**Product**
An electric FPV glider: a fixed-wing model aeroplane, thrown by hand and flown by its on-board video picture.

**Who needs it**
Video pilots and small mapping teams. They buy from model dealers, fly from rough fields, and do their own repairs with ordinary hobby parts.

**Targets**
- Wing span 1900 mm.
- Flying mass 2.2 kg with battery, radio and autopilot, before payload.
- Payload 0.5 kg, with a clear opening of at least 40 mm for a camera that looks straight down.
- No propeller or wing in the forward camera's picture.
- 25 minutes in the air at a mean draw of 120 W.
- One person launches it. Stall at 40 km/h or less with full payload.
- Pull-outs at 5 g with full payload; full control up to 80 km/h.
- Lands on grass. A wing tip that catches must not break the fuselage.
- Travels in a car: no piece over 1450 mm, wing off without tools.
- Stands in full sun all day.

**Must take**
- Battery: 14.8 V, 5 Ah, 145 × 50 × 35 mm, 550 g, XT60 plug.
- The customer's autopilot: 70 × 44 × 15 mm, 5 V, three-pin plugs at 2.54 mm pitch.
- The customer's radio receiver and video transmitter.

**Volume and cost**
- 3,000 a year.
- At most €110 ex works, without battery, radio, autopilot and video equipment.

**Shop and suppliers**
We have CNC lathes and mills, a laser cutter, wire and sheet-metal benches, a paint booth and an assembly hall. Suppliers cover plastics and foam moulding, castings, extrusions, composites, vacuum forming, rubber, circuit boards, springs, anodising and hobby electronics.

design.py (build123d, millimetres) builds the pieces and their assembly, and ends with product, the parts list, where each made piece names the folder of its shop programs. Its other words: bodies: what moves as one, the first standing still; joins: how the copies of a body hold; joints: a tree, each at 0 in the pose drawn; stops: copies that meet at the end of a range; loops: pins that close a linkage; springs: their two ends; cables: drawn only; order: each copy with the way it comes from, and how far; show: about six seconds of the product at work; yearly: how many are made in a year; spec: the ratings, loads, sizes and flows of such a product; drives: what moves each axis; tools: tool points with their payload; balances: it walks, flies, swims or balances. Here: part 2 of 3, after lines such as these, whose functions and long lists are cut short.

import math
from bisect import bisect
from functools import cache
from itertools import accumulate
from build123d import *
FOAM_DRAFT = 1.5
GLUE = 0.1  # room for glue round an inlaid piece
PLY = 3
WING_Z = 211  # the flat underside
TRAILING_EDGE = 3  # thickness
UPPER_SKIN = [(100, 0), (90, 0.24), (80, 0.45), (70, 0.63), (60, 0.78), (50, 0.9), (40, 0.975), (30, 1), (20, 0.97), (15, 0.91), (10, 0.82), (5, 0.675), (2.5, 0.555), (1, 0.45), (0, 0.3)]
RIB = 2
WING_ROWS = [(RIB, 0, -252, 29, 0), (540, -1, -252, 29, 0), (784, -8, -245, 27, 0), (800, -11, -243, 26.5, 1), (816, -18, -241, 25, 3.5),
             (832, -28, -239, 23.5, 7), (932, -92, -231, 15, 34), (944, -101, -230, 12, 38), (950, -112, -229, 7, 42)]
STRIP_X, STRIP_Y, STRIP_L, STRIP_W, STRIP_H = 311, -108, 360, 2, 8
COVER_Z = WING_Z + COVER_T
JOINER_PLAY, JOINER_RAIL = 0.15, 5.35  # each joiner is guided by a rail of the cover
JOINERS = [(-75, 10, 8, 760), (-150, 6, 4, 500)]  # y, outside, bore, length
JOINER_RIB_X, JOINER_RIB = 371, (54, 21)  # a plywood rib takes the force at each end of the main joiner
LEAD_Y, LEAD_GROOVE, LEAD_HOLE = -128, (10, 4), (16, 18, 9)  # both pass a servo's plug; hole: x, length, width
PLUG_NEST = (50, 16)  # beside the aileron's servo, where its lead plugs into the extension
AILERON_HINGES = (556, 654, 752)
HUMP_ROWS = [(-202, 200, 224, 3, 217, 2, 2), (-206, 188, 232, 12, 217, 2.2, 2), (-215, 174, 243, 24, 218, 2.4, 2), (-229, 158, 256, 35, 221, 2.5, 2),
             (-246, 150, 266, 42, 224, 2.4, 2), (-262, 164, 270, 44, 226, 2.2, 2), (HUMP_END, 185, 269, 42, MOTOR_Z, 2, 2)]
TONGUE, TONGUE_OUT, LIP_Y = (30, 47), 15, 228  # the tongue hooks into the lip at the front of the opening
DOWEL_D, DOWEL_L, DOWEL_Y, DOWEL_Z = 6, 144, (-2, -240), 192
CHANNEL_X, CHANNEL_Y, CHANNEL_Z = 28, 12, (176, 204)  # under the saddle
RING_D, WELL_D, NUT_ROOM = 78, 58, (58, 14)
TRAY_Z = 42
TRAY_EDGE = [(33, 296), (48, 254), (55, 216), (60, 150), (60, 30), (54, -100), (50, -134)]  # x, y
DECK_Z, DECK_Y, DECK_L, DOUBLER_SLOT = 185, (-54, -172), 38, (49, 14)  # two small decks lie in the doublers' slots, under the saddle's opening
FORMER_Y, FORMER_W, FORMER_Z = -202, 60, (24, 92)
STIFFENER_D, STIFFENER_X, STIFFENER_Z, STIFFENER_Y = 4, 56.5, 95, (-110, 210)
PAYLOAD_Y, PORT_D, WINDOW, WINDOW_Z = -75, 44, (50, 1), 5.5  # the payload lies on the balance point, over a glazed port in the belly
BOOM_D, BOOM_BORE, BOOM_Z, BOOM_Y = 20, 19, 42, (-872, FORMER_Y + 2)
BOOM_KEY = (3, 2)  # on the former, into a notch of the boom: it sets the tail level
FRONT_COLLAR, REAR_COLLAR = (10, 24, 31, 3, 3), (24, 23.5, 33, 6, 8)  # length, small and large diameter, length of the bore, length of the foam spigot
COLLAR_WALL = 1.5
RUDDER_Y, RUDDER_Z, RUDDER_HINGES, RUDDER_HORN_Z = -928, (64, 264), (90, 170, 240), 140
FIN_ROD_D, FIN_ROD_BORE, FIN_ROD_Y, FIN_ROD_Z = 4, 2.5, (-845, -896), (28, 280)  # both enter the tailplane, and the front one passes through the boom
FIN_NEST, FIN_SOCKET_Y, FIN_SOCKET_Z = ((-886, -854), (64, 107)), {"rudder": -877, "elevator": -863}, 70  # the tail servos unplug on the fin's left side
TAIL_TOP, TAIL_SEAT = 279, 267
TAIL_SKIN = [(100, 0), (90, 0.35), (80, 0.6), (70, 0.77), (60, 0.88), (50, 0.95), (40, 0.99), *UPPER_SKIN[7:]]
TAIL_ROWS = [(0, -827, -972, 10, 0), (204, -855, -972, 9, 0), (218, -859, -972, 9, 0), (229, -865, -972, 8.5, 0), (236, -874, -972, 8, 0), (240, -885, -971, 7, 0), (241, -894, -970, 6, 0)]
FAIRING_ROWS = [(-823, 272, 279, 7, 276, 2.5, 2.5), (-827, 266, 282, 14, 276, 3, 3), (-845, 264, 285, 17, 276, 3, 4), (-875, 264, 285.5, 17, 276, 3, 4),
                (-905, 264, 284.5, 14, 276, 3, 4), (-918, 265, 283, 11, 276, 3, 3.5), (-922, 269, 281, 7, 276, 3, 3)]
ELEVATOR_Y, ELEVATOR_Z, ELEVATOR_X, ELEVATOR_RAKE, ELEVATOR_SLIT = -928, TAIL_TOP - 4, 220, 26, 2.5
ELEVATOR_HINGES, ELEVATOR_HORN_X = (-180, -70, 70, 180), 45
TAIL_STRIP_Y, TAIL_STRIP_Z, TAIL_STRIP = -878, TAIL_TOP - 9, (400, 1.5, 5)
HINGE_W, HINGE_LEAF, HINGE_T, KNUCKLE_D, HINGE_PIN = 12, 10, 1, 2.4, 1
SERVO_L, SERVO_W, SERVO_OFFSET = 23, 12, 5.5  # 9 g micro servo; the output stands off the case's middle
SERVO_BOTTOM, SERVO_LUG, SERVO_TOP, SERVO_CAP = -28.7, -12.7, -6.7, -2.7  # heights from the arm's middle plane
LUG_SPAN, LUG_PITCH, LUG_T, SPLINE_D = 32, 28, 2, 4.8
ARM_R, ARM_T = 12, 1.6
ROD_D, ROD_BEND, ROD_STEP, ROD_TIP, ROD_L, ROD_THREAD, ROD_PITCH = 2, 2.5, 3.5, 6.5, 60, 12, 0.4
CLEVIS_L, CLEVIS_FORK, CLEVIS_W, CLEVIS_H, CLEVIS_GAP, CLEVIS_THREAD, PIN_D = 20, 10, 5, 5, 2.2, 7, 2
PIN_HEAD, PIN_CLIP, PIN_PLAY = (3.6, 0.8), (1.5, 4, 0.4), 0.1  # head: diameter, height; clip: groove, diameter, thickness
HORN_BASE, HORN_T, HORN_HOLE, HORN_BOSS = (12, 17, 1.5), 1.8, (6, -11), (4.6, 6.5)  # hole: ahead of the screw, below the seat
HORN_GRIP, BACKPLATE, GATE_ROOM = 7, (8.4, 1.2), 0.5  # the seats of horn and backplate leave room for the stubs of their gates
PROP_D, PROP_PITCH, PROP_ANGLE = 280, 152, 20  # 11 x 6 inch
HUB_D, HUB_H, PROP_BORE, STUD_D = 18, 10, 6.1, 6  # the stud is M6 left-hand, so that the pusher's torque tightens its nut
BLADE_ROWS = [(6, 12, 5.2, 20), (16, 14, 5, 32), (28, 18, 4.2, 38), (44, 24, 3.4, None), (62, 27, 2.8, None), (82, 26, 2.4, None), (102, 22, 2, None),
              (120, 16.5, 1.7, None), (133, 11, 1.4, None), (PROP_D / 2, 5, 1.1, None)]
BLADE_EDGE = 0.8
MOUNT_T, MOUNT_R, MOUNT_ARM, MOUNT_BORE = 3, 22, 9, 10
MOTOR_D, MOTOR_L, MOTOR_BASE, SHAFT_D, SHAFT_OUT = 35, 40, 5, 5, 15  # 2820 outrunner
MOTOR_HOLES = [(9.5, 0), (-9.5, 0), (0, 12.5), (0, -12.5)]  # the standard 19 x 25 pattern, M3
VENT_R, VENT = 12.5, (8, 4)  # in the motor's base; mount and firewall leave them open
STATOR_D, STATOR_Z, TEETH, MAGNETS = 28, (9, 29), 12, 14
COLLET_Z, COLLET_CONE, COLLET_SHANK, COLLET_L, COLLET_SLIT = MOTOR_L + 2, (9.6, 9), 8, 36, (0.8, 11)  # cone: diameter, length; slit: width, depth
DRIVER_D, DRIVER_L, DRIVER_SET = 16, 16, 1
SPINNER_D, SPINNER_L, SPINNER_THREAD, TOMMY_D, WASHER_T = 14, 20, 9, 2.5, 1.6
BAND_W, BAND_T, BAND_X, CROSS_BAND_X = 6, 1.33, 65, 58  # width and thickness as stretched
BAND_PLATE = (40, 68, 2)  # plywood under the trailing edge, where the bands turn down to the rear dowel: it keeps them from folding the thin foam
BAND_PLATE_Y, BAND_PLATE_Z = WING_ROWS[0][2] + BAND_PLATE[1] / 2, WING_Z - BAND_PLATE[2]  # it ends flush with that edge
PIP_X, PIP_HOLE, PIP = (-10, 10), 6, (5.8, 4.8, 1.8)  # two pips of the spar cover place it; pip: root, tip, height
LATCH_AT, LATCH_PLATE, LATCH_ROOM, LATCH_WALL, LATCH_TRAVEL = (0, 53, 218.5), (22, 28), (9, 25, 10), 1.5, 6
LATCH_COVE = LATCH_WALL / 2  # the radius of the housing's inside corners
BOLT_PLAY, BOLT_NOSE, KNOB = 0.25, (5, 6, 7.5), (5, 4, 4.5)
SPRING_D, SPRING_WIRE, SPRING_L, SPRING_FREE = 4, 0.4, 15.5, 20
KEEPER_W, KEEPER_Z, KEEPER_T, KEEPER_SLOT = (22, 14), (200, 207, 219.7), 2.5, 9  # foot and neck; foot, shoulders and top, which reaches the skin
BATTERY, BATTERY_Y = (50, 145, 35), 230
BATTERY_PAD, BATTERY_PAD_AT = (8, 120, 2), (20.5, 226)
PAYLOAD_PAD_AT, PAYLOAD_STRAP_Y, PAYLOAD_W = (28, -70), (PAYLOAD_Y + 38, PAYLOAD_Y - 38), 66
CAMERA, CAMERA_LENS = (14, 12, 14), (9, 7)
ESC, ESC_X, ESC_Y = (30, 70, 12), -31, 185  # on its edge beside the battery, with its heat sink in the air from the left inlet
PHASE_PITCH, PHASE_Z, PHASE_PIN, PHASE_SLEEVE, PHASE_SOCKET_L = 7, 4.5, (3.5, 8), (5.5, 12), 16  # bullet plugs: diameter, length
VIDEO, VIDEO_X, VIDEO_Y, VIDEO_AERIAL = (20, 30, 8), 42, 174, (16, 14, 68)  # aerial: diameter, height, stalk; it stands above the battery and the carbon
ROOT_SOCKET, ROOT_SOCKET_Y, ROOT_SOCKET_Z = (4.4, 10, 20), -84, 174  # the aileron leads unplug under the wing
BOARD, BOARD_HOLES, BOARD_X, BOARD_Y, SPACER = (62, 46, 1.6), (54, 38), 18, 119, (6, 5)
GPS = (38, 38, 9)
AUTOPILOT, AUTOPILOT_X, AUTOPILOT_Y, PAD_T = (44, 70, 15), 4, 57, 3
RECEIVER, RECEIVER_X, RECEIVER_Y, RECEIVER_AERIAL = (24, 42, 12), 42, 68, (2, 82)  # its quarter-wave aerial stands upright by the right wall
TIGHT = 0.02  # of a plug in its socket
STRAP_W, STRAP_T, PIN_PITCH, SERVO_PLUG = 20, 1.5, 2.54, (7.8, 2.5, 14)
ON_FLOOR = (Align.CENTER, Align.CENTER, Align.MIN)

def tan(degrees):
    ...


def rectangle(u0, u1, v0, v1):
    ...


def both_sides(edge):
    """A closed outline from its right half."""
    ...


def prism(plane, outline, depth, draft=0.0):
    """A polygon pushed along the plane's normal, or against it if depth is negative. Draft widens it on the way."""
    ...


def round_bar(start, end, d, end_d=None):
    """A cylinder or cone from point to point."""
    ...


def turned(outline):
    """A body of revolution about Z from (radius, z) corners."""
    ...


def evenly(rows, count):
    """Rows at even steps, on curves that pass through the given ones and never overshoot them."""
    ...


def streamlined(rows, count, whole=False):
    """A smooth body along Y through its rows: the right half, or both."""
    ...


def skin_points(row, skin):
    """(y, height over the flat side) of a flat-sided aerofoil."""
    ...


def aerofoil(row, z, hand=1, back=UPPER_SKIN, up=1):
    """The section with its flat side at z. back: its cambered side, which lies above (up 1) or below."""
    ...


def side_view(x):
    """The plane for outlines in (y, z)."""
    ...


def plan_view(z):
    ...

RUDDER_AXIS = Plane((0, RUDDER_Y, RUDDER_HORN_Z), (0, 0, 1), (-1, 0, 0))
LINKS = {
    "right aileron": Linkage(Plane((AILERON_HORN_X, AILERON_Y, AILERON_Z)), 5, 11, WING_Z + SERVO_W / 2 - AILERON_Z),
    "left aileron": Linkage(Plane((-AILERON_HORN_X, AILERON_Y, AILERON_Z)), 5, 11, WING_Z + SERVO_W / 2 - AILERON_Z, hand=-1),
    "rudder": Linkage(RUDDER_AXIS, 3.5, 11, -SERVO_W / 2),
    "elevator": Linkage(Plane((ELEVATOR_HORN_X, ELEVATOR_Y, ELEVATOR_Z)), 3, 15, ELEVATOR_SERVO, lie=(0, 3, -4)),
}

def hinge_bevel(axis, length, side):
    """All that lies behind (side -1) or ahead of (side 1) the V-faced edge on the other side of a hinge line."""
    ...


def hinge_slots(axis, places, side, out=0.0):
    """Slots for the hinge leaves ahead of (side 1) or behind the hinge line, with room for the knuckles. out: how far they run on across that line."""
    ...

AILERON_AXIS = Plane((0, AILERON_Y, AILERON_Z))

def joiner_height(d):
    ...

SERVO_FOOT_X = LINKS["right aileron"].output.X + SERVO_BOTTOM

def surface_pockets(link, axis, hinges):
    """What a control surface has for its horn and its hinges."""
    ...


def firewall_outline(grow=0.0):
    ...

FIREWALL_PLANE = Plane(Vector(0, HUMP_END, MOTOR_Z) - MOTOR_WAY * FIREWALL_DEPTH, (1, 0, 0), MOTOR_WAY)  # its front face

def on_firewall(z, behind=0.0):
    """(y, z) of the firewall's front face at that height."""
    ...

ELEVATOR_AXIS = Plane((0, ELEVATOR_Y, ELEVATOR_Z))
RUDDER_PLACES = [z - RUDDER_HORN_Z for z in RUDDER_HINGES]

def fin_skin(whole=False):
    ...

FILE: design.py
def make_rudder():
    low, high = RUDDER_Z
    with BuildPart() as rudder:
        add(fin_skin(True))
        with BuildSketch(Plane.YZ) as outline:
            # The top falls away aft, under the lowered elevator.
            Polygon((RUDDER_Y + 3, low), (RUDDER_Y + 3, high), (-969, high - 14), (-969, low + 4), align=None)
            fillet(outline.vertices().group_by(Axis.X)[0].sort_by(Axis.Y)[0], 16)
        extrude(amount=15, both=True, mode=Mode.INTERSECT)
        add(hinge_bevel(RUDDER_AXIS, (-110, 140), 1), mode=Mode.SUBTRACT)
        for pocket in surface_pockets(LINKS["rudder"], RUDDER_AXIS, RUDDER_PLACES):
            add(pocket, mode=Mode.SUBTRACT)
    return rudder.part


@cache
def tail_skin():
    left = [aerofoil(row, TAIL_TOP, -1, TAIL_SKIN, -1) for row in reversed(TAIL_ROWS[1:])]
    return Solid.make_loft(left + [aerofoil(row, TAIL_TOP, 1, TAIL_SKIN, -1) for row in TAIL_ROWS], ruled=True)


def elevator_plan(gap):
    """The elevator's outline from above: its front corners are raked."""
    run, slit = 30, gap / 2 / math.cos(math.radians(ELEVATOR_RAKE))
    edge = [(ELEVATOR_X - run, ELEVATOR_Y + run * tan(ELEVATOR_RAKE) + slit), (ELEVATOR_X + run, ELEVATOR_Y - run * tan(ELEVATOR_RAKE) + slit), (ELEVATOR_X + run, -990)]
    return prism(plan_view(TAIL_SEAT - 4), both_sides(edge), 24, math.copysign(0.5, gap))


def tailplane_pockets():
    l, w, h = (size / 2 + GLUE for size in TAIL_STRIP)
    return [prism(plan_view(TAIL_STRIP_Z + TAIL_STRIP[2]), rectangle(-l, l, TAIL_STRIP_Y - w, TAIL_STRIP_Y + w), -TAIL_STRIP[2] - 5, FOAM_DRAFT),
            *(round_bar((0, y, TAIL_SEAT - 1), (0, y, FIN_ROD_Z[1] + 0.5), FIN_ROD_D + 0.4, FIN_ROD_D + GLUE) for y in FIN_ROD_Y)]


def make_tailplane():
    with BuildPart() as tailplane:
        add(tail_skin())
        add(streamlined(FAIRING_ROWS, 16, whole=True))
        split(bisect_by=plan_view(TAIL_SEAT))
        add(hinge_bevel(ELEVATOR_AXIS, (-250, 250), -1) & elevator_plan(ELEVATOR_SLIT), mode=Mode.SUBTRACT)
        for pocket in tailplane_pockets() + hinge_slots(ELEVATOR_AXIS, ELEVATOR_HINGES, 1):
            add(pocket, mode=Mode.SUBTRACT)
    return tailplane.part


def make_elevator():
    link, w, l = LINKS["elevator"], HORN_BASE[0] / 2 - 0.2, HORN_BASE[1] / 2 - 0.2
    with BuildPart() as elevator:
        add(tail_skin())
        add(prism(link.horn.offset(-0.5), rectangle(-w, w, -l, l), 3, 30))  # a flat pad under the horn
        add(elevator_plan(-ELEVATOR_SLIT), mode=Mode.INTERSECT)
        add(hinge_bevel(ELEVATOR_AXIS, (-250, 250), 1), mode=Mode.SUBTRACT)
        for pocket in surface_pockets(link, ELEVATOR_AXIS, ELEVATOR_HINGES):
            add(pocket, mode=Mode.SUBTRACT)
    return elevator.part


# ---------------------------------------------------------------- Plywood

STRAP_Y, STRAP_SLOT = BATTERY_Y - 20, (STRAP_W + 4, 3.5)
PLY_FIT = 0.15  # the gap for glue, which outlasts the laser's scatter
# Windows in the tray: x, y, width, length
TRAY_WINDOWS = [(0, 265, 32, 46), (0, 214, 32, 44), (0, 168, 32, 36), (33, 244, 12, 30), (-33, 244, 12, 30), (41, 209, 14, 28), (BOARD_X, BOARD_Y, 42, 48), (-35, 120, 36, 48),
                (AUTOPILOT_X, AUTOPILOT_Y, 28, 54), (-37, 58, 32, 64), (40, 24, 24, 36), (-40, 7, 24, 26), (0, -14, 44, 64), (0, -115, 44, 24), (42, -75, 13, 46), (-42, -75, 13, 46)]
BOARD_SCREWS = [(i * BOARD_HOLES[0] / 2, j * BOARD_HOLES[1] / 2) for i in (-1, 1) for j in (-1, 1)]
DOUBLER_TAB = (-35, -25)  # from the motor's axis
DOUBLER_WINDOW = (-216, 26, 14)  # y, length, height
BLIND_NUT = (9, 0.8, 4.2)  # flange, its thickness, barrel
MOUNT_SCREWS = [(MOUNT_R * math.cos(math.radians(a)), MOUNT_R * math.sin(math.radians(a))) for a in (45, 135, 225, 315)]


def make_root_rib():
    nose, tail = WING_ROWS[0][1], HUMP_ROWS[0][0] + 2
    with BuildPart() as rib:
        with BuildSketch():
            add(Plane.YZ.to_local_coords(Face(aerofoil((0, *WING_ROWS[0][1:]), 0))))
            with Locations(((nose + 1 + tail) / 2, 0)):
                Rectangle(nose + 1 - tail, 80, mode=Mode.INTERSECT)
            for y, d, *_ in JOINERS:
                with Locations((y, joiner_height(d) - WING_Z)):
                    Circle(d / 2 + JOINER_PLAY, mode=Mode.SUBTRACT)
            with Locations((-40, 14), (-112, 14)):
                SlotOverall(46, 14, mode=Mode.SUBTRACT)
        extrude(amount=RIB, dir=(0, 0, 1))
    return rib.part


def make_joiner_rib():
    (l, h), d = JOINER_RIB, JOINERS[0][1]
    with BuildPart() as rib:
        with BuildSketch():
            with Locations((0, h / 2)):
                RectangleRounded(l, h, 1)
            with Locations((0, h / 2)):
                Circle(d / 2 + JOINER_PLAY, mode=Mode.SUBTRACT)
        extrude(amount=PLY)
    return rib.part


def make_band_plate():
    with BuildPart() as plate:
        with BuildSketch():
            RectangleRounded(*BAND_PLATE[:2], 5)
            with Locations(*((x, 0) for x in PIP_X)):
                Circle(PIP_HOLE / 2, mode=Mode.SUBTRACT)
        extrude(amount=BAND_PLATE[2])
    return plate.part


def make_battery_tray():
    with BuildPart() as tray:
        with BuildSketch() as plan:
            Polygon(*both_sides(TRAY_EDGE)[::-1], align=None)
            fillet(plan.vertices(), 5)
            for y, width in ((STRAP_Y, BATTERY[0]), *((y, PAYLOAD_W) for y in PAYLOAD_STRAP_Y)):
                with Locations((0, y)), GridLocations(width + STRAP_SLOT[1], 0, 2, 1):
                    SlotOverall(*STRAP_SLOT, rotation=90, mode=Mode.SUBTRACT)
            with Locations((0, PAYLOAD_Y)):
                Circle(PORT_D / 2, mode=Mode.SUBTRACT)
            with Locations((BOARD_X, BOARD_Y)), Locations(*BOARD_SCREWS):
                Circle(BLIND_NUT[2] / 2 + GLUE, mode=Mode.SUBTRACT)
            for x, y, w, l in TRAY_WINDOWS:
                with Locations((x, y)):
                    RectangleRounded(w, l, 4, mode=Mode.SUBTRACT)
        extrude(amount=PLY)
    return tray.part


def make_equipment_deck():
    with BuildPart() as deck:
        with BuildSketch():
            Rectangle(2 * (CHANNEL_X - PLY), DECK_L)
            Rectangle(2 * CHANNEL_X - 0.4, DECK_L - 4)  # its tabs
            with GridLocations(30, 0, 2, 1):
                SlotOverall(26, 9, rotation=90, mode=Mode.SUBTRACT)
        extrude(amount=PLY)
    return deck.part


def make_dowel_doubler():
    low, high = CHANNEL_Z
    tab = [FIREWALL_PLANE.from_local_coords((0, DOUBLER_TAB[k], depth)) for k, depth in ((1, 0), (1, PLY), (0, PLY), (0, 0))]
    with BuildPart() as doubler:
        with BuildSketch():
            Polygon((CHANNEL_Y, low), (CHANNEL_Y, high), on_firewall(high), *((p.Y, p.Z) for p in tab), on_firewall(low), align=None)
            with Locations(*((y, DOWEL_Z) for y in DOWEL_Y)):
                Circle(DOWEL_D / 2 + PLY_FIT, mode=Mode.SUBTRACT)
            with Locations(*((y, DECK_Z + DOUBLER_SLOT[1] / 2) for y in (*DECK_Y, sum(DECK_Y) / 2))):
                SlotOverall(*DOUBLER_SLOT, mode=Mode.SUBTRACT)
            with Locations((DOUBLER_WINDOW[0], (low + high) / 2)):
                SlotOverall(*DOUBLER_WINDOW[1:], mode=Mode.SUBTRACT)
        extrude(amount=PLY)
    return doubler.part


def motor_vents():
    with BuildSketch() as vents:
        with PolarLocations(VENT_R, 4, 45):
            SlotOverall(*VENT, rotation=90)
    return vents.sketch


def make_firewall():
    with BuildPart() as firewall:
        with BuildSketch():
            add(firewall_outline())
            with Locations(*((side * CHANNEL_X, sum(DOUBLER_TAB) / 2) for side in (1, -1))):
                Rectangle(2 * PLY, DOUBLER_TAB[1] - DOUBLER_TAB[0] + 2 * PLY_FIT, mode=Mode.SUBTRACT)
            Circle(MOUNT_BORE / 2, mode=Mode.SUBTRACT)
            add(motor_vents(), mode=Mode.SUBTRACT)
            with Locations(*MOUNT_SCREWS):
                Circle(BLIND_NUT[2] / 2 + GLUE, mode=Mode.SUBTRACT)
            with PolarLocations(22, 4):  # cooling air; the phase leads take the lowest
                SlotOverall(15, 9, rotation=90, mode=Mode.SUBTRACT)
        extrude(amount=PLY)
    return firewall.part


def make_motor_ring():
    with BuildPart() as ring:
        with BuildSketch():
            Circle(RING_D / 2)
            Circle(WELL_D / 2, mode=Mode.SUBTRACT)
        extrude(amount=PLY)
    return ring.part


def make_boom_former():
    with BuildPart() as former:
        with BuildSketch():
            with Locations((0, sum(FORMER_Z) / 2 - BOOM_Z)):
                RectangleRounded(FORMER_W, FORMER_Z[1] - FORMER_Z[0], 6)
            Circle(BOOM_D / 2 + PLY_FIT, mode=Mode.SUBTRACT)
            with Locations((0, BOOM_D / 2)):
                Rectangle(BOOM_KEY[0], 2 * BOOM_KEY[1])
            with Locations((0, 30)):
                SlotOverall(40, 18, mode=Mode.SUBTRACT)
        extrude(amount=PLY)
    return former.part


def make_hatch_tongue():
    with BuildPart() as tongue:
        with BuildSketch():
            RectangleRounded(*TONGUE, 8)
        extrude(amount=PLY)
    return tongue.part


# ---------------------------------------------------------------- Injection mouldings

def collar(length, small, large, bore_l, _):
    bore, step = BOOM_D / 2 + GLUE, (small + (large - small) * bore_l / length) / 2 - COLLAR_WALL
    with BuildPart() as cone:
        with BuildSketch(Plane.XZ) as section:
            Polygon((bore + 0.4, 0), (small / 2, 0), (large / 2, length), (large / 2 - COLLAR_WALL, length), (step, bore_l), (bore + 0.08, bore_l), (bore, 0.4), align=None)
            fillet(section.vertices().sort_by_distance((step, bore_l))[0], 0.6)
        revolve(axis=Axis.Z)
    return cone.part


def make_front_collar():
    return collar(*FRONT_COLLAR)


def make_rear_collar():
    return collar(*REAR_COLLAR)


HORN_HOLES, HORN_PIN_HOLE, HORN_PILOT = [HORN_HOLE, (HORN_HOLE[0] - 0.5, HORN_HOLE[1] + 4)], PIN_D + 0.2, 1.7


def make_control_horn():
    (w, l, t), (y, z), tip = HORN_BASE, HORN_HOLE, 2.7
    with BuildPart() as horn:
        with BuildSketch(Plane.XY.offset(-t)):
            RectangleRounded(w, l, 2)
        extrude(amount=t)
        with BuildSketch(Plane.YZ):
            with BuildLine():
                nose = CenterArc((y, z), tip, 0, -140)
                Polyline(nose @ 1, (-l / 2 + 3, -t), (l / 2, -t), nose @ 0)
            make_face()
        blade = extrude(amount=HORN_T / 2, both=True, mode=Mode.PRIVATE)
        add(blade & prism(Plane.XY.offset(-t), rectangle(-HORN_T / 2 + 0.01, HORN_T / 2 - 0.01, -l, l), z - tip, -0.7))
        Cone(HORN_BOSS[0] / 2, HORN_BOSS[0] / 2 - 0.12, HORN_BOSS[1], align=(Align.CENTER, Align.CENTER, Align.MIN))
        with Locations((0, 0, HORN_BOSS[1])):
            Hole(HORN_PILOT / 2, HORN_BOSS[1] - 0.3)
        with BuildSketch(Plane.YZ), Locations(*HORN_HOLES):
            Circle(HORN_PIN_HOLE / 2)
        extrude(amount=HORN_T, both=True, mode=Mode.SUBTRACT)
    return horn.part


def make_horn_backplate():
    r, t = BACKPLATE[0] / 2, BACKPLATE[1]
    with BuildPart() as plate:
        with BuildSketch(Plane.XZ):  # its pip lands on the horn's boss, so the screw cannot crush the foam
            Polygon((1.2, HORN_BOSS[1] - HORN_GRIP), (2.2, HORN_BOSS[1] - HORN_GRIP), (2.2, 0), (r - 0.1, 0), (r, t), (1.2, t), align=None)
        revolve(axis=Axis.Z)
    return plate.part


CLEVIS_NECK, CLEVIS_PIN_HOLE = -CLEVIS_FORK - 1.5, PIN_D + PIN_PLAY


def clevis_blank():
    neck = CLEVIS_NECK
    with BuildPart() as clevis:
        with BuildSketch():
            with BuildLine():
                nose = CenterArc((0, 0), CLEVIS_H / 2 - 0.15, -90, 180)
                Polyline(nose @ 1, (neck, CLEVIS_H / 2), (neck, -CLEVIS_H / 2), nose @ 0)
            make_face()
        extrude(amount=CLEVIS_W / 2, both=True)
        add(prism(Plane.YZ.offset(neck), rectangle(-4, 4, -CLEVIS_W / 2 + 0.01, CLEVIS_W / 2 - 0.01), 15, -0.6), mode=Mode.INTERSECT)
        add(round_bar((neck, 0, 0), (-CLEVIS_L, 0, 0), CLEVIS_H - 0.2, CLEVIS_H - 0.5))
        add(prism(Plane.YZ.offset(-CLEVIS_FORK), rectangle(-4, 4, -CLEVIS_GAP / 2, CLEVIS_GAP / 2), 14, 0.6), mode=Mode.SUBTRACT)
    return clevis.part


def make_clevis():
    with BuildPart() as clevis:
        add(clevis_blank())
        add(round_bar((-CLEVIS_L, 0, 0), (-CLEVIS_FORK, 0, 0), ROD_D), mode=Mode.SUBTRACT)  # M2 for the pushrod
        Cylinder(CLEVIS_PIN_HOLE / 2, CLEVIS_W, mode=Mode.SUBTRACT)
    return clevis.part


def latch_block(outline, z, height, draft, radius):
    """A drafted block whose upright and top edges are rounded."""
    with BuildPart() as body:
        add(prism(Plane.XY.offset(z), outline, height, draft))
        fillet(body.edges() - body.edges().group_by(Axis.Z)[0], radius)
    return body.part


def make_latch_housing():
    (w, l, h), wall = LATCH_ROOM, LATCH_WALL
    with BuildPart() as housing:
        Box(2 * LATCH_PLATE[0], 2 * LATCH_PLATE[1], wall, align=ON_FLOOR)
        with BuildSketch():
            RectangleRounded(w + 2 * wall, l + 2 * wall, LATCH_COVE + wall)
        extrude(amount=-h, taper=0.6)
        fillet(housing.faces().filter_by(Plane.XY).sort_by(Axis.Z)[1].inner_wires()[0].edges(), LATCH_COVE)
        with BuildSketch():
            RectangleRounded(*LATCH_PLATE, 1.5)
        extrude(amount=2 * h, both=True, mode=Mode.INTERSECT)
        add(latch_block(rectangle(-w / 2, w / 2, -l / 2, l / 2), 0, -h, 0.6, LATCH_COVE), mode=Mode.SUBTRACT)
        gate = BOLT_NOSE[0] / 2 + BOLT_PLAY
        add(prism(Plane.XY.offset(BOLT_NOSE[2] + BOLT_PLAY - h), rectangle(-gate, gate, -l / 2 - 2 * wall, -l / 2 + 1), -h, 1), mode=Mode.SUBTRACT)
        with BuildSketch(), Locations((0, KNOB_Y + LATCH_TRAVEL / 2)):
            RectangleRounded(KNOB[0] + 0.6, KNOB[1] + LATCH_TRAVEL + 0.8, 0.5)
        extrude(amount=wall, mode=Mode.SUBTRACT)
    return housing.part


def make_latch_keeper():
    """The bolt's ramp slides on its bevelled top. Its shoulders lie under the foam."""
    (foot, neck), (low, shoulder, top) = KEEPER_W, KEEPER_Z
    with BuildPart() as keeper:
        with BuildSketch() as outline:
            Polygon(*both_sides([(foot / 2, low), (foot / 2, shoulder), (neck / 2, shoulder), (neck / 2, top)]), align=None)
            fillet(outline.vertices(), 0.6)
            with Locations((0, LATCH_AT[2] - LATCH_ROOM[2] + BOLT_NOSE[2] / 2)):
                RectangleRounded(KEEPER_SLOT, BOLT_NOSE[2] + 0.6, 0.6, mode=Mode.SUBTRACT)
        extrude(amount=KEEPER_T)
        add(prism(side_view(-neck), [(top - 2, 0), (top, 2 * tan(BOLT_SLOPE)), (top, 0)], 2 * neck), mode=Mode.SUBTRACT)
    return keeper.part


KNOB_Y, SPRING_SEAT, SPRING_Z = -7, LATCH_ROOM[1] / 2 - SPRING_L, -3
BOLT_TIP = -LATCH_ROOM[1] / 2 - BOLT_NOSE[1]
BOLT_LEAD, BOLT_SLOPE = 7, 25  # the ramp's height, and its angle from upright: it covers all that stands over the keeper, and cannot lock itself
BOLT_RAMP = [(BOLT_TIP, BOLT_LEAD - LATCH_ROOM[2]), (BOLT_TIP + BOLT_LEAD * tan(BOLT_SLOPE), -LATCH_ROOM[2])]


def bolt_hollows():
    """The spring's channel from above, and the pockets from below that keep the walls even."""
    r, l = SPRING_D / 2 + 0.3, LATCH_ROOM[1] / 2
    return [prism(Plane.XY.offset(SPRING_Z - SPRING_D / 2), rectangle(-r, r, SPRING_SEAT, l - LATCH_TRAVEL + 0.5), 6, 0.6),
            prism(Plane.XY.offset(-LATCH_WALL), rectangle(-r, r, LATCH_WALL - l, SPRING_SEAT - LATCH_WALL), -LATCH_ROOM[2], 0.6),
            prism(Plane.XY.offset(SPRING_Z - SPRING_D / 2 - LATCH_WALL), rectangle(-r, r, SPRING_SEAT, l - LATCH_TRAVEL - LATCH_WALL), -6, 0.6),
            prism(Plane.XY.offset(BOLT_NOSE[2] - LATCH_ROOM[2] - LATCH_WALL), rectangle(-0.9, 0.9, BOLT_RAMP[1][0] + 0.3, 0.5 - l), -6, 0.6)]

def make_latch_bolt():
    (w, l, h), (nose_w, _, nose_h) = LATCH_ROOM, BOLT_NOSE
    half = w / 2 - BOLT_PLAY + 0.05
    with BuildPart() as bolt:
        add(latch_block(rectangle(-half, half, -l / 2, l / 2 - LATCH_TRAVEL), -h, h - BOLT_PLAY, -0.6, LATCH_COVE))
        with BuildSketch(Plane.YZ):  # the ramp lets the hatch be pressed shut
            Polygon((-l / 2 + 1, -h), (-l / 2 + 1, nose_h - h), (BOLT_TIP, nose_h - h), *BOLT_RAMP, align=None)
        extrude(amount=nose_w / 2, both=True)
        add(prism(Plane.XY.offset(-BOLT_PLAY), rectangle(-KNOB[0] / 2, KNOB[0] / 2, KNOB_Y - KNOB[1] / 2, KNOB_Y + KNOB[1] / 2), KNOB[2] + BOLT_PLAY, -2))
        fillet(bolt.edges().group_by(Axis.Z)[-1], 0.8)
        for hollow in bolt_hollows():
            add(hollow, mode=Mode.SUBTRACT)
    return bolt.part


def make_latch_spring():  # the coil's envelope as fitted
    with BuildPart() as spring:
        with BuildSketch():
            Circle(SPRING_D / 2)
            Circle(SPRING_D / 2 - SPRING_WIRE, mode=Mode.SUBTRACT)
        extrude(amount=SPRING_L)
    return spring.part


def blade_sections():
    """The sections of one blade from root to tip, each as points from trailing edge round the nose and back."""
    rows = [(r, chord, thick, angle or math.degrees(math.atan(PROP_PITCH / (2 * math.pi * r)))) for r, chord, thick, angle in BLADE_ROWS]
    sections = []
    for r, chord, thick, angle in evenly(rows, 18):
        along = Vector(0, math.cos(math.radians(angle)), math.sin(math.radians(angle)))
        ahead, edge = Vector(0, along.Z, -along.Y), BLADE_EDGE / thick
        shape = [(1, edge), (0.7, 0.75 + edge / 4), (0.35, 1), (0.12, 0.82), (0.03, 0.58), (0, 0.3), (0.03, 0.08), (0.12, 0.01), (0.35, 0), (0.7, 0), (1, 0)]
        sections.append([Vector(r, 0, HUB_H / 2) + along * (c - 0.42) * chord + ahead * (h - 0.5) * thick for c, h in shape])
    return sections


@cache
def propeller_blank():
    steps = [0, 0.3, 0.65, 0.88, 0.98, 1.04, 1.09, 1.18, 1.41, 1.76, 2.06]
    blade = Solid.make_loft([Wire([Edge.make_spline(points, parameters=steps), Edge.make_line(points[-1], points[0])]) for points in blade_sections()])
    r = HUB_D / 2
    with BuildPart() as propeller:
        add(turned([(0, 0), (r - 0.15, 0), (r, HUB_H / 2), (r - 0.15, HUB_H), (0, HUB_H)]))
        with PolarLocations(0, 2):
            add(blade)
        add(turned([(5.2, -1), (7.1, -1), (6.95, 6), (5.35, 6)]), mode=Mode.SUBTRACT)
    return propeller.part


def make_propeller():
    with BuildPart() as propeller:
        add(propeller_blank())
        Hole(PROP_BORE / 2)
    return propeller.part


# ---------------------------------------------------------------- Metal

def rod_corners(link):
    """The pushrod's centre line from the tip of its Z-bend to its threaded end, about the servo arm's eye."""
    end = link.length - CLEVIS_L + CLEVIS_THREAD
    crank = [(20, ROD_STEP), (end - ROD_THREAD - 2 * ROD_D, link.reach)] if link.reach > ROD_STEP + 1 else []
    return [(-ROD_TIP, -ROD_STEP), (0, -ROD_STEP), (0, ROD_STEP), *crank, (end, link.reach)]


def pushrod(link):
    with BuildPart() as rod:
        with BuildLine(Plane.XZ) as line:
            FilletPolyline(*rod_corners(link), radius=ROD_BEND)
        with BuildSketch(Plane((-ROD_TIP, 0, -ROD_STEP), z_dir=(1, 0, 0))):
            Circle(ROD_D / 2)
        sweep(path=line.wire())
    return rod.part


def make_short_pushrod():
    return pushrod(LINKS["rudder"])


def make_elevator_pushrod():
    return pushrod(LINKS["elevator"])


MOUNT_HOLE, MOUNT_SINK = 3.4, 6.8


def make_cross_mount():
    with BuildPart() as mount:
        with BuildSketch() as cross:
            for angle in (45, 135):
                SlotCenterToCenter(2 * MOUNT_R, MOUNT_ARM, rotation=angle)
            Circle(MOTOR_D / 2)
            fillet([v for v in cross.vertices() if abs(math.hypot(v.X, v.Y) - MOTOR_D / 2) < 0.01 and min(abs(v.X), abs(v.Y)) > 1], 2)
            Circle(MOUNT_BORE / 2, mode=Mode.SUBTRACT)
            add(motor_vents(), mode=Mode.SUBTRACT)
            with Locations(*MOUNT_SCREWS):
                Circle(MOUNT_HOLE / 2, mode=Mode.SUBTRACT)
        extrude(amount=MOUNT_T)
        with Locations(*(Location((x, y, 0), (180, 0, 0)) for x, y in MOTOR_HOLES)):
            CounterSinkHole(MOUNT_HOLE / 2, MOUNT_SINK / 2, counter_sink_angle=90)
    return mount.part


COLLET_SHOULDER, COLLET_BORE, COLLET_BORE_L, STUD_THREAD = 15.5, SHAFT_D, 13.7, 11
DRIVER_NECK = (12, 10)  # diameter, length
DRIVER_MOUTH = COLLET_CONE[0] - (COLLET_CONE[0] - COLLET_SHANK) * DRIVER_SET / COLLET_CONE[1]
DRIVER_BORE = COLLET_SHANK + 0.1
DRIVER_CONE_L = (DRIVER_MOUTH - DRIVER_BORE) * COLLET_CONE[1] / (COLLET_CONE[0] - COLLET_SHANK)
SPINNER_RIM, SPINNER_TIP, TOMMY_Z, SPINNER_DRILL = 3, 1.5, 14, 10.6
TOMMY_SPOT = (4, 3.8)  # diameter, distance from the axis: the drill starts square, and the one opposite keeps the balance


def make_collet():
    with BuildPart() as collet:
        with BuildSketch(Plane.XZ):
            Polygon((COLLET_BORE / 2, 0), (COLLET_CONE[0] / 2, 0), (COLLET_SHANK / 2, COLLET_CONE[1]), (COLLET_SHANK / 2, COLLET_SHOULDER), (STUD_D / 2, COLLET_SHOULDER),
                    (STUD_D / 2, COLLET_L - 0.6), (STUD_D / 2 - 0.6, COLLET_L), (0, COLLET_L), (0, COLLET_BORE_L + COLLET_BORE / 2 * tan(20)), (COLLET_BORE / 2, COLLET_BORE_L), align=None)
        revolve(axis=Axis.Z)
        Box(2 * COLLET_CONE[0], COLLET_SLIT[0], 2 * COLLET_SLIT[1], mode=Mode.SUBTRACT)
    return collet.part


def make_drive_washer():
    neck, r = DRIVER_NECK[0] / 2, DRIVER_D / 2
    with BuildPart() as washer:
        with BuildSketch(Plane.XZ):  # its cone draws the collet shut on the shaft
            Polygon((DRIVER_MOUTH / 2, 0), (neck - 0.3, 0), (neck, 0.3), (neck, DRIVER_NECK[1]), (r, DRIVER_NECK[1] + r - neck), (r, DRIVER_L),
                    (DRIVER_BORE / 2, DRIVER_L), (DRIVER_BORE / 2, DRIVER_CONE_L), align=None)
        revolve(axis=Axis.Z)
    return washer.part


SPINNER_ARC = ((SPINNER_L - SPINNER_RIM) ** 2 + (SPINNER_D / 2 - SPINNER_TIP) ** 2) / (SPINNER_D - 2 * SPINNER_TIP)  # the ogive leaves the rim without a kink


def make_spinner_nut():
    r, core = SPINNER_D / 2, (STUD_D - 1) / 2
    with BuildPart() as nut:
        with BuildSketch(Plane.XZ):
            with BuildLine():
                Polyline((SPINNER_TIP, SPINNER_L), (0, SPINNER_L), (0, SPINNER_DRILL + core * tan(31)), (core, SPINNER_DRILL), (core, SPINNER_THREAD),
                         (STUD_D / 2, SPINNER_THREAD), (STUD_D / 2, 0), (r, 0), (r, SPINNER_RIM))
                RadiusArc((r, SPINNER_RIM), (SPINNER_TIP, SPINNER_L), -SPINNER_ARC)
            make_face()
        revolve(axis=Axis.Z)
        for side in (1, -1):
            add(round_bar((side * TOMMY_SPOT[1], 0, TOMMY_Z), (side * r, 0, TOMMY_Z), TOMMY_SPOT[0]), mode=Mode.SUBTRACT)
        add(round_bar((-r, 0, TOMMY_Z), (r, 0, TOMMY_Z), TOMMY_D), mode=Mode.SUBTRACT)
    return nut.part


# ---------------------------------------------------------------- Power board

XT60_AT, XT60_PITCH, XT60_PIN, XT60_BODY = [(17, 9), (-16, 9)], 7.2, 4.5, (8.2, 15.6, 16)  # battery, speed controller
XT60_MATE, BOARD_CORNER = 8, 3
SIGNAL_AT, VIDEO_AT = (16, -12), (-18, -19)  # the sockets for the autopilot and the video transmitter


def make_power_board():
    with BuildPart() as board:
        with BuildSketch():
            RectangleRounded(BOARD[0], BOARD[1], BOARD_CORNER)
            with Locations(*BOARD_SCREWS):
                Circle(1.6, mode=Mode.SUBTRACT)
            with Locations(*XT60_AT), GridLocations(0, XT60_PITCH, 1, 2):
                Circle(XT60_PIN / 2, mode=Mode.SUBTRACT)
        extrude(amount=BOARD[2])
    return board.part


# ---------------------------------------------------------------- Bought: carbon, bands, hinges

def tube(d, bore, length, lead=0.0):
    with BuildPart() as stock:
        Cylinder(d / 2, length, align=ON_FLOOR)
        if lead:
            chamfer(stock.edges().filter_by(GeomType.CIRCLE), lead)
        if bore:
            Cylinder(bore / 2, length, align=ON_FLOOR, mode=Mode.SUBTRACT)
    return stock.part


def make_tail_boom():
    """Bought cut to length, with the notch for the former's key and the hole for the fin's front rod."""
    with BuildPart() as boom:
        add(tube(BOOM_D, BOOM_BORE, BOOM_Y[1] - BOOM_Y[0], 0.2))
        with Locations((0, BOOM_D / 2, 0)):
            Box(BOOM_KEY[0] + 2 * GLUE, 4, 2 * (BOOM_Y[1] - FORMER_Y + PLY), mode=Mode.SUBTRACT)
        with Locations((0, 0, BOOM_Y[1] - FIN_ROD_Y[0])):
            Cylinder((FIN_ROD_D + GLUE) / 2, 2 * BOOM_D, rotation=(90, 0, 0), mode=Mode.SUBTRACT)
    return boom.part


def block(w, l, h, r=0.0):
    with BuildPart() as stock:
        Box(w, l, h, align=ON_FLOOR)
        if r:
            fillet(stock.edges().filter_by(Axis.Z), r)
    return stock.part


def wing_band(front_x, rear_x, lift=0):
    """A stretched band: both strands lie over the wing, with an eye round each dowel. lift: it rides over another band."""
    skin = max(aerofoil(WING_ROWS[0], WING_Z).edges(), key=lambda e: e.length)
    nose, crossing, r = skin.param_at_point((RIB, *[v + WING_Z * k for k, v in enumerate(skin_points(WING_ROWS[0], UPPER_SKIN)[-1])])), -124, DOWEL_D / 2

    def course(height):
        points = []
        for share in (*(k / 16 for k in range(15)), 0.91, 0.94, 0.96, 0.975, 0.99, 1):
            at, way = skin @ (share * nose), skin % (share * nose)
            out = height + lift * min(max((70 - abs(at.Y - crossing)) / 48, 0), 1)
            points.append((at.Y - way.Z * out, at.Z + way.Y * out))
        return points

    inner, outer = course(0.02), course(2 * BAND_T)
    front, rear, edge = Vector(DOWEL_Y[0], DOWEL_Z), Vector(DOWEL_Y[1], DOWEL_Z), WING_ROWS[0][2]
    down = (rear - Vector(edge, BAND_PLATE_Z)).normalized()
    aft = Vector(down.Y, -down.X)
    eyes = [(front, Vector(1, 0), Vector(0, -1)), (rear, aft, down)]
    with BuildPart() as band:
        with BuildSketch(Plane.YZ):
            with BuildLine():
                Spline(inner)
                Spline(outer)
                a, b = (ThreePointArc(c + u * (r + BAND_T), c + v * (r + BAND_T), c - u * (r + BAND_T)) for c, u, v in eyes)
                Line(outer[-1], a @ 0)
                Polyline(a @ 1, (0.05, WING_Z + 5), inner[-1])
                Polyline(outer[0], (edge - 2 * BAND_T, WING_Z + TRAILING_EDGE + 0.5), (edge - 2 * BAND_T, BAND_PLATE_Z - 0.6), b @ 0)
                Polyline(b @ 1, (edge - 0.02, BAND_PLATE_Z - 0.05), inner[0])
            make_face()
            for (c, u, v), apex in zip(eyes, ((BAND_T, WING_Z + 4), (edge - 0.2, BAND_PLATE_Z - 1.8))):
                with BuildLine():
                    eye = ThreePointArc(c + u * r, c + v * r, c - u * r)
                    Polyline(eye @ 1, apex, eye @ 0)
                make_face(mode=Mode.SUBTRACT)
        extrude(amount=DOWEL_L / 2, both=True)
        middle = [(front_x, 10), (front_x, -12), (rear_x, -236), (rear_x, -260)] if front_x != rear_x else [(front_x, 10), (rear_x, -260)]
        add(prism(plan_view(DOWEL_Z - 10), [(x + BAND_W / 2, y) for x, y in middle] + [(x - BAND_W / 2, y) for x, y in reversed(middle)], 70), mode=Mode.INTERSECT)
    return band.part


def hinge_half(way):
    """One leaf of a pinned nylon hinge about X: the fixed one (way 1) carries the pin."""
    r, middle = KNUCKLE_D / 2, HINGE_W / 6
    spans = [(-HINGE_W / 2, -middle - 0.1), (middle + 0.1, HINGE_W / 2)] if way > 0 else [(-middle, middle)]
    with BuildPart() as leaf:
        add(prism(plan_view(-HINGE_T / 2), rectangle(-HINGE_W / 2, HINGE_W / 2, way * (r + 0.4), way * HINGE_LEAF), HINGE_T))
        for x0, x1 in spans:
            add(round_bar((x0, 0, 0), (x1, 0, 0), KNUCKLE_D))
            add(prism(plan_view(-HINGE_T / 2), rectangle(x0, x1, 0, way * (r + 0.4)), HINGE_T))
        add(round_bar((-HINGE_W / 2, 0, 0), (HINGE_W / 2, 0, 0), HINGE_PIN + 0.06 * (way < 0)), mode=Mode.ADD if way > 0 else Mode.SUBTRACT)
        with Locations((-3, way * 6, HINGE_T / 2), (3, way * 6, HINGE_T / 2)):  # glue keys
            Hole(1, HINGE_T)
    return leaf.part


# ---------------------------------------------------------------- Bought: servo and motor

SPLINE_TOP, SPLINE_FOOT = -0.2, -10


def make_servo_case():
    with BuildPart() as case:
        with Locations((SERVO_OFFSET, 0, SERVO_BOTTOM)):
            add(block(SERVO_L, SERVO_W, SERVO_TOP - SERVO_BOTTOM, 0.8))
        with BuildSketch(Plane.XY.offset(SERVO_LUG)), Locations((SERVO_OFFSET, 0)):
            RectangleRounded(LUG_SPAN, SERVO_W, 0.8)
            with GridLocations(LUG_PITCH, 0, 2, 1):
                Circle(1, mode=Mode.SUBTRACT)
        extrude(amount=LUG_T)
        with BuildSketch(Plane.XY.offset(SERVO_TOP)):
            Circle(SERVO_W / 2 - 0.3)
            with Locations((6, 0)):
                Circle(2.8)
        extrude(amount=SERVO_CAP - SERVO_TOP)
        add(round_bar((0, 0, SPLINE_FOOT), (0, 0, 0), SPLINE_D + 0.06), mode=Mode.SUBTRACT)
    return case.part


def make_servo_output():
    with BuildPart() as output:
        add(round_bar((0, 0, SPLINE_FOOT), (0, 0, SPLINE_TOP), SPLINE_D))  # 21-tooth spline, drawn round
        with Locations((0, 0, SPLINE_TOP)):
            Hole(1, 5)
    return output.part


def make_servo_arm():
    with BuildPart() as arm:
        with BuildSketch(Plane.XY.offset(-ARM_T / 2)):
            with BuildLine():
                tip = CenterArc((ARM_R, 0), 2.2, -90, 180)
                Polyline(tip @ 1, (0, 3.2), (0, -3.2), tip @ 0)
            make_face()
            with Locations((ARM_R, 0), (ARM_R - 3, 0), (ARM_R - 6, 0)):
                Circle(ROD_D / 2 + 0.05, mode=Mode.SUBTRACT)
        extrude(amount=ARM_T)
        add(round_bar((0, 0, SERVO_CAP + 0.3), (0, 0, ARM_T / 2), 7.4))
        add(round_bar((0, 0, SERVO_CAP), (0, 0, SPLINE_TOP), SPLINE_D), mode=Mode.SUBTRACT)
        Cylinder(1.1, 6, mode=Mode.SUBTRACT)
    return arm.part


BEARINGS = {"base": (13, 7.6, 4, 0), "top": (11, 6.9, 5, 26)}  # outside, inner ring, width, height in the motor; 695 and 685
BEARING_FIT, CLIP_GROOVE, CLIP_D, CLIP_T = 0.006, 4, 9, 0.7
TOOTH_W, CORE_R, COIL_R, COIL_W, COIL_OVER = 2, 8.5, 12.4, 4.4, 2.2


def make_motor_stator():
    """Base, bearing tube and laminated core."""
    r, (base_d, _, base_w, _), (top_d, _, top_w, top_z) = MOTOR_D / 2, BEARINGS["base"], BEARINGS["top"]
    base_d, top_d = base_d - BEARING_FIT, top_d - BEARING_FIT
    with BuildPart() as stator:
        add(turned([(base_d / 2, 0), (r - 1.5, 0), (r, 1.5), (r, MOTOR_BASE), (7.5, MOTOR_BASE), (7.5, STATOR_Z[0]), (CORE_R, STATOR_Z[0]), (CORE_R, STATOR_Z[1]), (7, STATOR_Z[1]),
                    (7, top_z + top_w), (top_d / 2, top_z + top_w), (top_d / 2, top_z), (4.8, top_z), (4.8, base_w + 1), (5.6, base_w + 1), (5.6, base_w), (base_d / 2, base_w)]))
        with BuildSketch(Plane.XY.offset(STATOR_Z[0])):
            Circle(STATOR_D / 2)
            Circle(STATOR_D / 2 - 1.2, mode=Mode.SUBTRACT)
            with PolarLocations(STATOR_D / 2, TEETH, 180 / TEETH):
                Rectangle(4, 1.6, mode=Mode.SUBTRACT)
            with PolarLocations(10.7, TEETH):
                Rectangle(5, TOOTH_W)
        extrude(amount=STATOR_Z[1] - STATOR_Z[0])
        with BuildSketch():
            with Locations(*MOTOR_HOLES):
                Circle(1.5)
            add(motor_vents())
        extrude(amount=MOTOR_BASE, mode=Mode.SUBTRACT)
    return stator.part


def make_motor_winding():
    low, high = STATOR_Z
    with BuildPart() as coil:
        with BuildSketch(Plane.YZ.offset(CORE_R + 0.1)), Locations((0, (low + high) / 2)):
            RectangleRounded(COIL_W, high - low + 2 * COIL_OVER, 1.8)
            Rectangle(TOOTH_W, high - low, mode=Mode.SUBTRACT)
        extrude(amount=COIL_R - CORE_R - 0.1)
    with BuildPart() as winding:
        with PolarLocations(0, TEETH):
            add(coil.part)
        add(turned([(9, low - COIL_OVER - 0.6), (11, low - COIL_OVER - 0.6), (11, low - 1.2), (9, low - 1.2)]))  # the links between the coils
    return winding.part


def make_motor_rotor():
    """Bell, magnets and shaft."""
    r, s, seat = MOTOR_D / 2, SHAFT_D / 2, sum(BEARINGS["top"][2:])
    with BuildPart() as rotor:
        add(turned([(0, -2.5), (s - 0.3, -2.5), (s, -2.2), (s, -CLIP_T - 0.05), (CLIP_GROOVE / 2, -CLIP_T - 0.05), (CLIP_GROOVE / 2, 0), (s, 0), (s, seat), (3.3, seat), (3.3, seat + 1), (5, seat + 1),
                    (5, MOTOR_L - 3), (r - 4.5, MOTOR_L - 3), (r - 1.2, MOTOR_L - 6), (r - 1.2, MOTOR_BASE + 0.8), (r, MOTOR_BASE + 0.8), (r, MOTOR_L - 5), (r - 4, MOTOR_L - 1), (5, MOTOR_L - 1),
                    (5, MOTOR_L), (s, MOTOR_L), (s, MOTOR_L + SHAFT_OUT - 0.4), (s - 0.4, MOTOR_L + SHAFT_OUT), (0, MOTOR_L + SHAFT_OUT)]))
        with BuildSketch(Plane.XY.offset(STATOR_Z[0])), PolarLocations(STATOR_D / 2 + 1.5, MAGNETS):
            Rectangle(2.4, 5)
        extrude(amount=STATOR_Z[1] - STATOR_Z[0])
        with Locations((0, 0, MOTOR_L)), PolarLocations(9.8, 6):
            Hole(3.2, 4)
    return rotor.part


def bearing_ring(name, inner):
    outside, ring, width, _ = BEARINGS[name]
    return tube(ring, SHAFT_D, width) if inner else tube(outside, ring + 0.1, width, 0.3)


def e_clip(groove, d, thickness):
    with BuildPart() as clip:
        with BuildSketch():
            Circle(d / 2)
            Circle(groove / 2, mode=Mode.SUBTRACT)
            Rectangle(d, 0.85 * groove, align=(Align.MIN, Align.CENTER), mode=Mode.SUBTRACT)
        extrude(amount=thickness)
    return clip.part


# ---------------------------------------------------------------- Bought: equipment

HEADER_DEPTH, HEADER_Y, SOCKET, SOCKETS = 7, 28, (4, 10, 5), {"power": (-17, 12), "gps": (17, 12)}


def header(w, l, h, rows):
    """A case with sunken three-pin servo headers: rows of (y, channels)."""
    with BuildPart() as case:
        add(block(w, l, h, 3))
        fillet(case.edges().group_by(Axis.Z)[-1], 1)
        for y, count in rows:
            with Locations((0, y, h - HEADER_DEPTH)):
                Box(count * PIN_PITCH + 0.4, SERVO_PLUG[0] + 0.4, HEADER_DEPTH, align=ON_FLOOR, mode=Mode.SUBTRACT)
                with GridLocations(PIN_PITCH, PIN_PITCH, count, 3):
                    Cylinder(0.35, 6, align=ON_FLOOR)
    return case.part


def make_autopilot():
    with BuildPart() as autopilot:
        add(header(*AUTOPILOT, [(-HEADER_Y, 8), (HEADER_Y, 8)]))
        with Locations(*((x, y, AUTOPILOT[2] - SOCKET[2]) for x, y in SOCKETS.values())):
            Box(*SOCKET, align=ON_FLOOR, mode=Mode.SUBTRACT)
        with Locations((-8, -8, AUTOPILOT[2])):  # reset button
            Hole(2.5, 1)
    return autopilot.part


def make_radio_receiver():
    (w, l, h), (d, length) = RECEIVER, RECEIVER_AERIAL
    with BuildPart() as receiver:
        add(header(w, l, h, [(0, 8)]))
        with Locations((5, l / 2 - 4, h)):
            Cylinder(d / 2, length, align=ON_FLOOR)
    return receiver.part


def make_root_socket():
    with BuildPart() as socket:
        add(block(*ROOT_SOCKET, 0.6))
        with Locations((0, 0, ROOT_SOCKET[2] - HEADER_DEPTH)):
            Box(PIN_PITCH + 0.4, SERVO_PLUG[0] + 0.4, HEADER_DEPTH, align=ON_FLOOR, mode=Mode.SUBTRACT)
            with GridLocations(0, PIN_PITCH, 1, 3):
                Cylinder(0.35, 6, align=ON_FLOOR)
    return socket.part


def make_servo_plug():
    l, w, h = SERVO_PLUG
    with BuildPart() as plug:
        Box(w, l, h, align=ON_FLOOR)
        chamfer(plug.edges().filter_by(Axis.Z).group_by(Axis.X)[-1], 0.6)  # the key
        with GridLocations(0, PIN_PITCH, 1, 3):
            Cylinder(0.35, 6.5, align=ON_FLOOR, mode=Mode.SUBTRACT)
    return plug.part


def xt60_outline(inset):
    w, l = XT60_BODY[0] / 2 - inset, XT60_BODY[1] / 2 - inset
    return both_sides([(w - 2, -l), (w, -l + 2), (w, l)])


def xt60_half(male, height, pins=False):
    """It mates toward +z. The male half has its pins in a shroud, which the female half's nose enters. pins: for a board."""
    with BuildPart() as half:
        add(prism(Plane.XY, xt60_outline(0), height))
        if male:
            add(prism(Plane.XY.offset(height), xt60_outline(0.7), -XT60_MATE), mode=Mode.SUBTRACT)
        else:
            add(prism(Plane.XY.offset(height), xt60_outline(0.7 - TIGHT / 2), XT60_MATE - 0.2))
        if pins:
            with Locations((0, 0, -3)), GridLocations(0, XT60_PITCH, 1, 2):
                Cylinder(XT60_PIN / 2 - 0.1, 3, align=ON_FLOOR)
    return half.part


def make_battery():
    with BuildPart() as battery:
        Box(*BATTERY, align=ON_FLOOR)
        fillet(battery.edges(), 2)
    return battery.part


def strap(w, load):
    """Closed round the tray, its pads and a load of that height."""
    h = load + BATTERY_PAD[2] + PLY
    with BuildPart() as loop:
        with BuildSketch(Plane.XZ), Locations((0, h / 2)):
            RectangleRounded(w + 2 * STRAP_T, h + 2 * STRAP_T, STRAP_T + 0.1)
            Rectangle(w, h, mode=Mode.SUBTRACT)
        extrude(amount=STRAP_W / 2, both=True)
    return loop.part


def make_camera():
    """It stands on z = 0 and looks along +y."""
    (w, l, h), (d, out) = CAMERA, CAMERA_LENS
    with BuildPart() as camera:
        add(block(w, l, h, 1))
        add(round_bar((0, l / 2, h / 2), (0, l / 2 + out, h / 2), d))
        add(round_bar((0, l / 2 + out - 1, h / 2), (0, l / 2 + out, h / 2), d - 4, d - 2), mode=Mode.SUBTRACT)
    return camera.part


def make_speed_controller():
    w, l, h = ESC
    with BuildPart() as esc:
        add(block(w, l - 16, h - 3, 2).moved(Location((0, -8, 0))))
        with Locations((0, -8, h - 3)), GridLocations(4, 0, 7, 1):  # heat sink
            Box(1.5, l - 26, 3, align=ON_FLOOR)
        for x in (-5.5, 5.5):  # input capacitors
            add(round_bar((x, l / 2 - 17, 5.2), (x, l / 2, 5.2), 10))
        for k in (-1, 0, 1):  # sockets for the phase leads
            add(round_bar((k * PHASE_PITCH, -l / 2, PHASE_Z), (k * PHASE_PITCH, PHASE_PIN[1] + 1 - l / 2, PHASE_Z), PHASE_PIN[0]), mode=Mode.SUBTRACT)
    return esc.part


def make_phase_plug():
    pin, sleeve = (PHASE_PIN[0] + TIGHT) / 2, PHASE_SLEEVE[0] / 2
    with BuildPart() as plug:
        add(turned([(1, -PHASE_PIN[1]), (pin - 0.4, -PHASE_PIN[1]), (pin, 1 - PHASE_PIN[1]), (pin, 0), (sleeve, 0), (sleeve, PHASE_SLEEVE[1]), (0, PHASE_SLEEVE[1]), (0, -0.5), (1, -0.5)]))
        with Locations((0, 0, -PHASE_PIN[1])), PolarLocations(0, 2, 0, 180):  # the slits make the pin a spring
            Box(2 * sleeve, 0.5, PHASE_PIN[1] - 0.8, align=ON_FLOOR, mode=Mode.SUBTRACT)
    return plug.part


def make_phase_socket():
    return tube(PHASE_SLEEVE[0], PHASE_PIN[0], PHASE_SOCKET_L, 0.3)


def make_video_transmitter():
    (d, h, stalk), y, top = VIDEO_AERIAL, VIDEO[1] / 2 - 6, VIDEO[2]
    with BuildPart() as transmitter:
        add(block(*VIDEO, 2))
        add(round_bar((-2, y, top), (-2, y, top + 9), 8))
        add(round_bar((-2, y, top + 9), (-2, y, top + stalk), 3.6))
        with Locations((-2, y, top + stalk)):
            add(tube(d, 0, h, 2))
    return transmitter.part


def make_gps():
    with BuildPart() as gps:
        add(block(GPS[0], GPS[1], GPS[2] - 4, 3))
        with Locations((0, 0, GPS[2] - 4)):  # patch aerial
            add(block(25, 25, 4, 2))
    return gps.part


# ---------------------------------------------------------------- Bought: fasteners

def screw(d, length, head, height, sunk=False):
    """Head on z = 0 and shank toward -z, with its drive recess."""
    r, tip = d / 2, 0.12 * d
    shank = [(0, -length), (r - tip, -length), (r, tip - length)]
    top = [(r, r - head / 2), (head / 2, 0), (0, 0)] if sunk else [(r, 0), (head / 2, 0), (head / 2, height - 0.3), (head / 2 - 0.3, height), (0, height)]
    with BuildPart() as body:
        add(turned(shank + top))
        with BuildSketch(Plane.XY.offset(0 if sunk else height)):
            if sunk or height == d:
                RegularPolygon(d / 3 if sunk else d * 5 / 12, 6, major_radius=False)
            else:
                Rectangle(0.55 * head, 0.14 * head)
                Rectangle(0.14 * head, 0.55 * head)
        extrude(amount=-0.45 * d, mode=Mode.SUBTRACT)
    return body.part


def make_clevis_pin():
    """Its head lies under z = 0; an E-clip holds it, so that the clevis comes off to be set."""
    r, (head, high), (groove, _, clip), seat = PIN_D / 2, PIN_HEAD, PIN_CLIP, CLEVIS_W + PIN_PLAY
    return turned([(0, -high), (head / 2, -high), (head / 2, 0), (r, 0), (r, seat), (groove / 2, seat), (groove / 2, seat + clip + 0.04), (r, seat + clip + 0.04),
                   (r, seat + 1), (r - 0.3, seat + 1.3), (0, seat + 1.3)])


def hex_nut(d, flats, height, insert=0.0):
    """insert: the height of a nylon locking collar."""
    with BuildPart() as nut:
        with BuildSketch():
            RegularPolygon(flats / 2, 6, major_radius=False)
        extrude(amount=height)
        Cylinder(flats / 2 - 0.15, height + insert, align=ON_FLOOR)
        Cylinder(d / 2, height + insert, align=ON_FLOOR, mode=Mode.SUBTRACT)
    return nut.part


def make_blind_nut():  # without its prongs
    flange, t, barrel = BLIND_NUT
    return turned([(1.5, -t), (flange / 2, -t), (flange / 2, 0), (barrel / 2, 0), (barrel / 2, PLY - 0.3), (1.5, PLY - 0.3)])


# ---------------------------------------------------------------- Places

def along_x(x, y, z):
    return Location(Plane((x, y, z), (0, 1, 0), (1, 0, 0)))


def aft(y, z, x=0):
    """Z points to the tail, X to the right and Y up."""
    return Location(Plane((x, y, z), (1, 0, 0), (0, -1, 0)))


MOTOR = Location(FIREWALL_PLANE.offset(PLY + MOUNT_T))
ROTOR = MOTOR * Rot(0, 0, -PROP_ANGLE)
PROP_Z = COLLET_Z + DRIVER_SET + DRIVER_L
HINGES = {
    "right aileron": [Location(AILERON_AXIS) * Pos(x, 0, 0) for x in AILERON_HINGES],
    "left aileron": [Location(AILERON_AXIS) * Pos(-x, 0, 0) for x in AILERON_HINGES],
    "rudder": [Location(RUDDER_AXIS) * Pos(x, 0, 0) for x in RUDDER_PLACES],
    "elevator": [Location(ELEVATOR_AXIS) * Pos(x, 0, 0) for x in ELEVATOR_HINGES],
}
TRAY_TOP, DECK_TOP = TRAY_Z + PLY, DECK_Z + PLY
BOARD_Z = TRAY_TOP + SPACER[1]
BOARD_TOP, PILOT_TOP = BOARD_Z + BOARD[2], TRAY_TOP + PAD_T + AUTOPILOT[2]
on_board = lambda x, y, z: Vector(BOARD_X + x, BOARD_Y + y, z)
channel_x = lambda number, count=8: (number - (count + 1) / 2) * PIN_PITCH
OUTPUTS = {"left aileron": 1, "elevator": 4, "rudder": 5, "throttle": 3, "right aileron": 8}
PLUGS = {name: Pos(AUTOPILOT_X + channel_x(number), AUTOPILOT_Y + HEADER_Y, PILOT_TOP - HEADER_DEPTH) for name, number in OUTPUTS.items()}
PLUGS["radio in"] = Pos(AUTOPILOT_X + channel_x(8), AUTOPILOT_Y - HEADER_Y, PILOT_TOP - HEADER_DEPTH)
PLUGS["radio out"] = Pos(RECEIVER_X + channel_x(1), RECEIVER_Y, TRAY_TOP + RECEIVER[2] - HEADER_DEPTH)
HANDS = {"right": 1, "left": -1}
ROOT_SOCKETS = {f"{side} wing": Pos(hand * (CHANNEL_X - PLY - ROOT_SOCKET[0] / 2), ROOT_SOCKET_Y, ROOT_SOCKET_Z) for side, hand in HANDS.items()}
SERVO_SOCKETS = {
    **{f"{side} aileron servo": Location(Plane((hand * (SERVO_FOOT_X - PLUG_NEST[0] + 6), LEAD_Y, COVER_Z + LEAD_GROOVE[1] - ROOT_SOCKET[0] / 2), (0, 0, 1), (hand, 0, 0))) for side, hand in HANDS.items()},
    **{f"{name} servo": Pos(-ROOT_SOCKET[0] / 2, y, FIN_SOCKET_Z) for name, y in FIN_SOCKET_Y.items()}}
PLUGS.update({name: place * Pos(0, 0, ROOT_SOCKET[2] - HEADER_DEPTH) for name, place in {**ROOT_SOCKETS, **SERVO_SOCKETS}.items()})
ESC_PLACE = Location((ESC_X, ESC_Y, TRAY_TOP + ESC[0] / 2), (0, -90, 0))
PHASES = [tuple((ESC_PLACE * Pos(k * PHASE_PITCH, -ESC[1] / 2, PHASE_Z)).position) for k in (-1, 0, 1)]
MOTOR_PLUGS = [(k * PHASE_PITCH, DECK_Y[1] + 2, DECK_TOP + PHASE_SLEEVE[0] / 2) for k in (-1, 0, 1)]  # the motor unplugs under the saddle's opening
XT60_TOP = BOARD_TOP + XT60_BODY[2] + XT60_MATE
BATTERY_Z = TRAY_TOP + BATTERY_PAD[2]

if __name__ == "__main__":
    links = list(LINKS.values())
    rib, doubler, strip = make_root_rib(), make_dowel_doubler(), block(STRIP_L, STRIP_W, STRIP_H)
    dowel, stiffener = tube(DOWEL_D, 0, DOWEL_L, 0.6), tube(STIFFENER_D, 0, STIFFENER_Y[1] - STIFFENER_Y[0], 0.4)
    leaf, flap, band, band_plate = hinge_half(1), hinge_half(-1), wing_band(0, 0), make_band_plate()
    case, output, arm, arm_screw = make_servo_case(), make_servo_output(), make_servo_arm(), screw(2, 4, 4, 1.6)
    rod, clevis, pin, pin_clip = make_short_pushrod(), make_clevis(), make_clevis_pin(), e_clip(*PIN_CLIP)
    jam_nut, battery_pad, phase_plug, root_socket = hex_nut(ROD_D, 4, 1.6), block(*BATTERY_PAD), make_phase_plug(), make_root_socket()
    horn, backplate, horn_screw = make_control_horn(), make_horn_backplate(), screw(2.2, 6.5, 4.2, 1.8)
    blind_nut, mount_screw, motor_screw = make_blind_nut(), screw(3, 8, 5.5, 3), screw(3, 8, 6.7, 0, sunk=True)
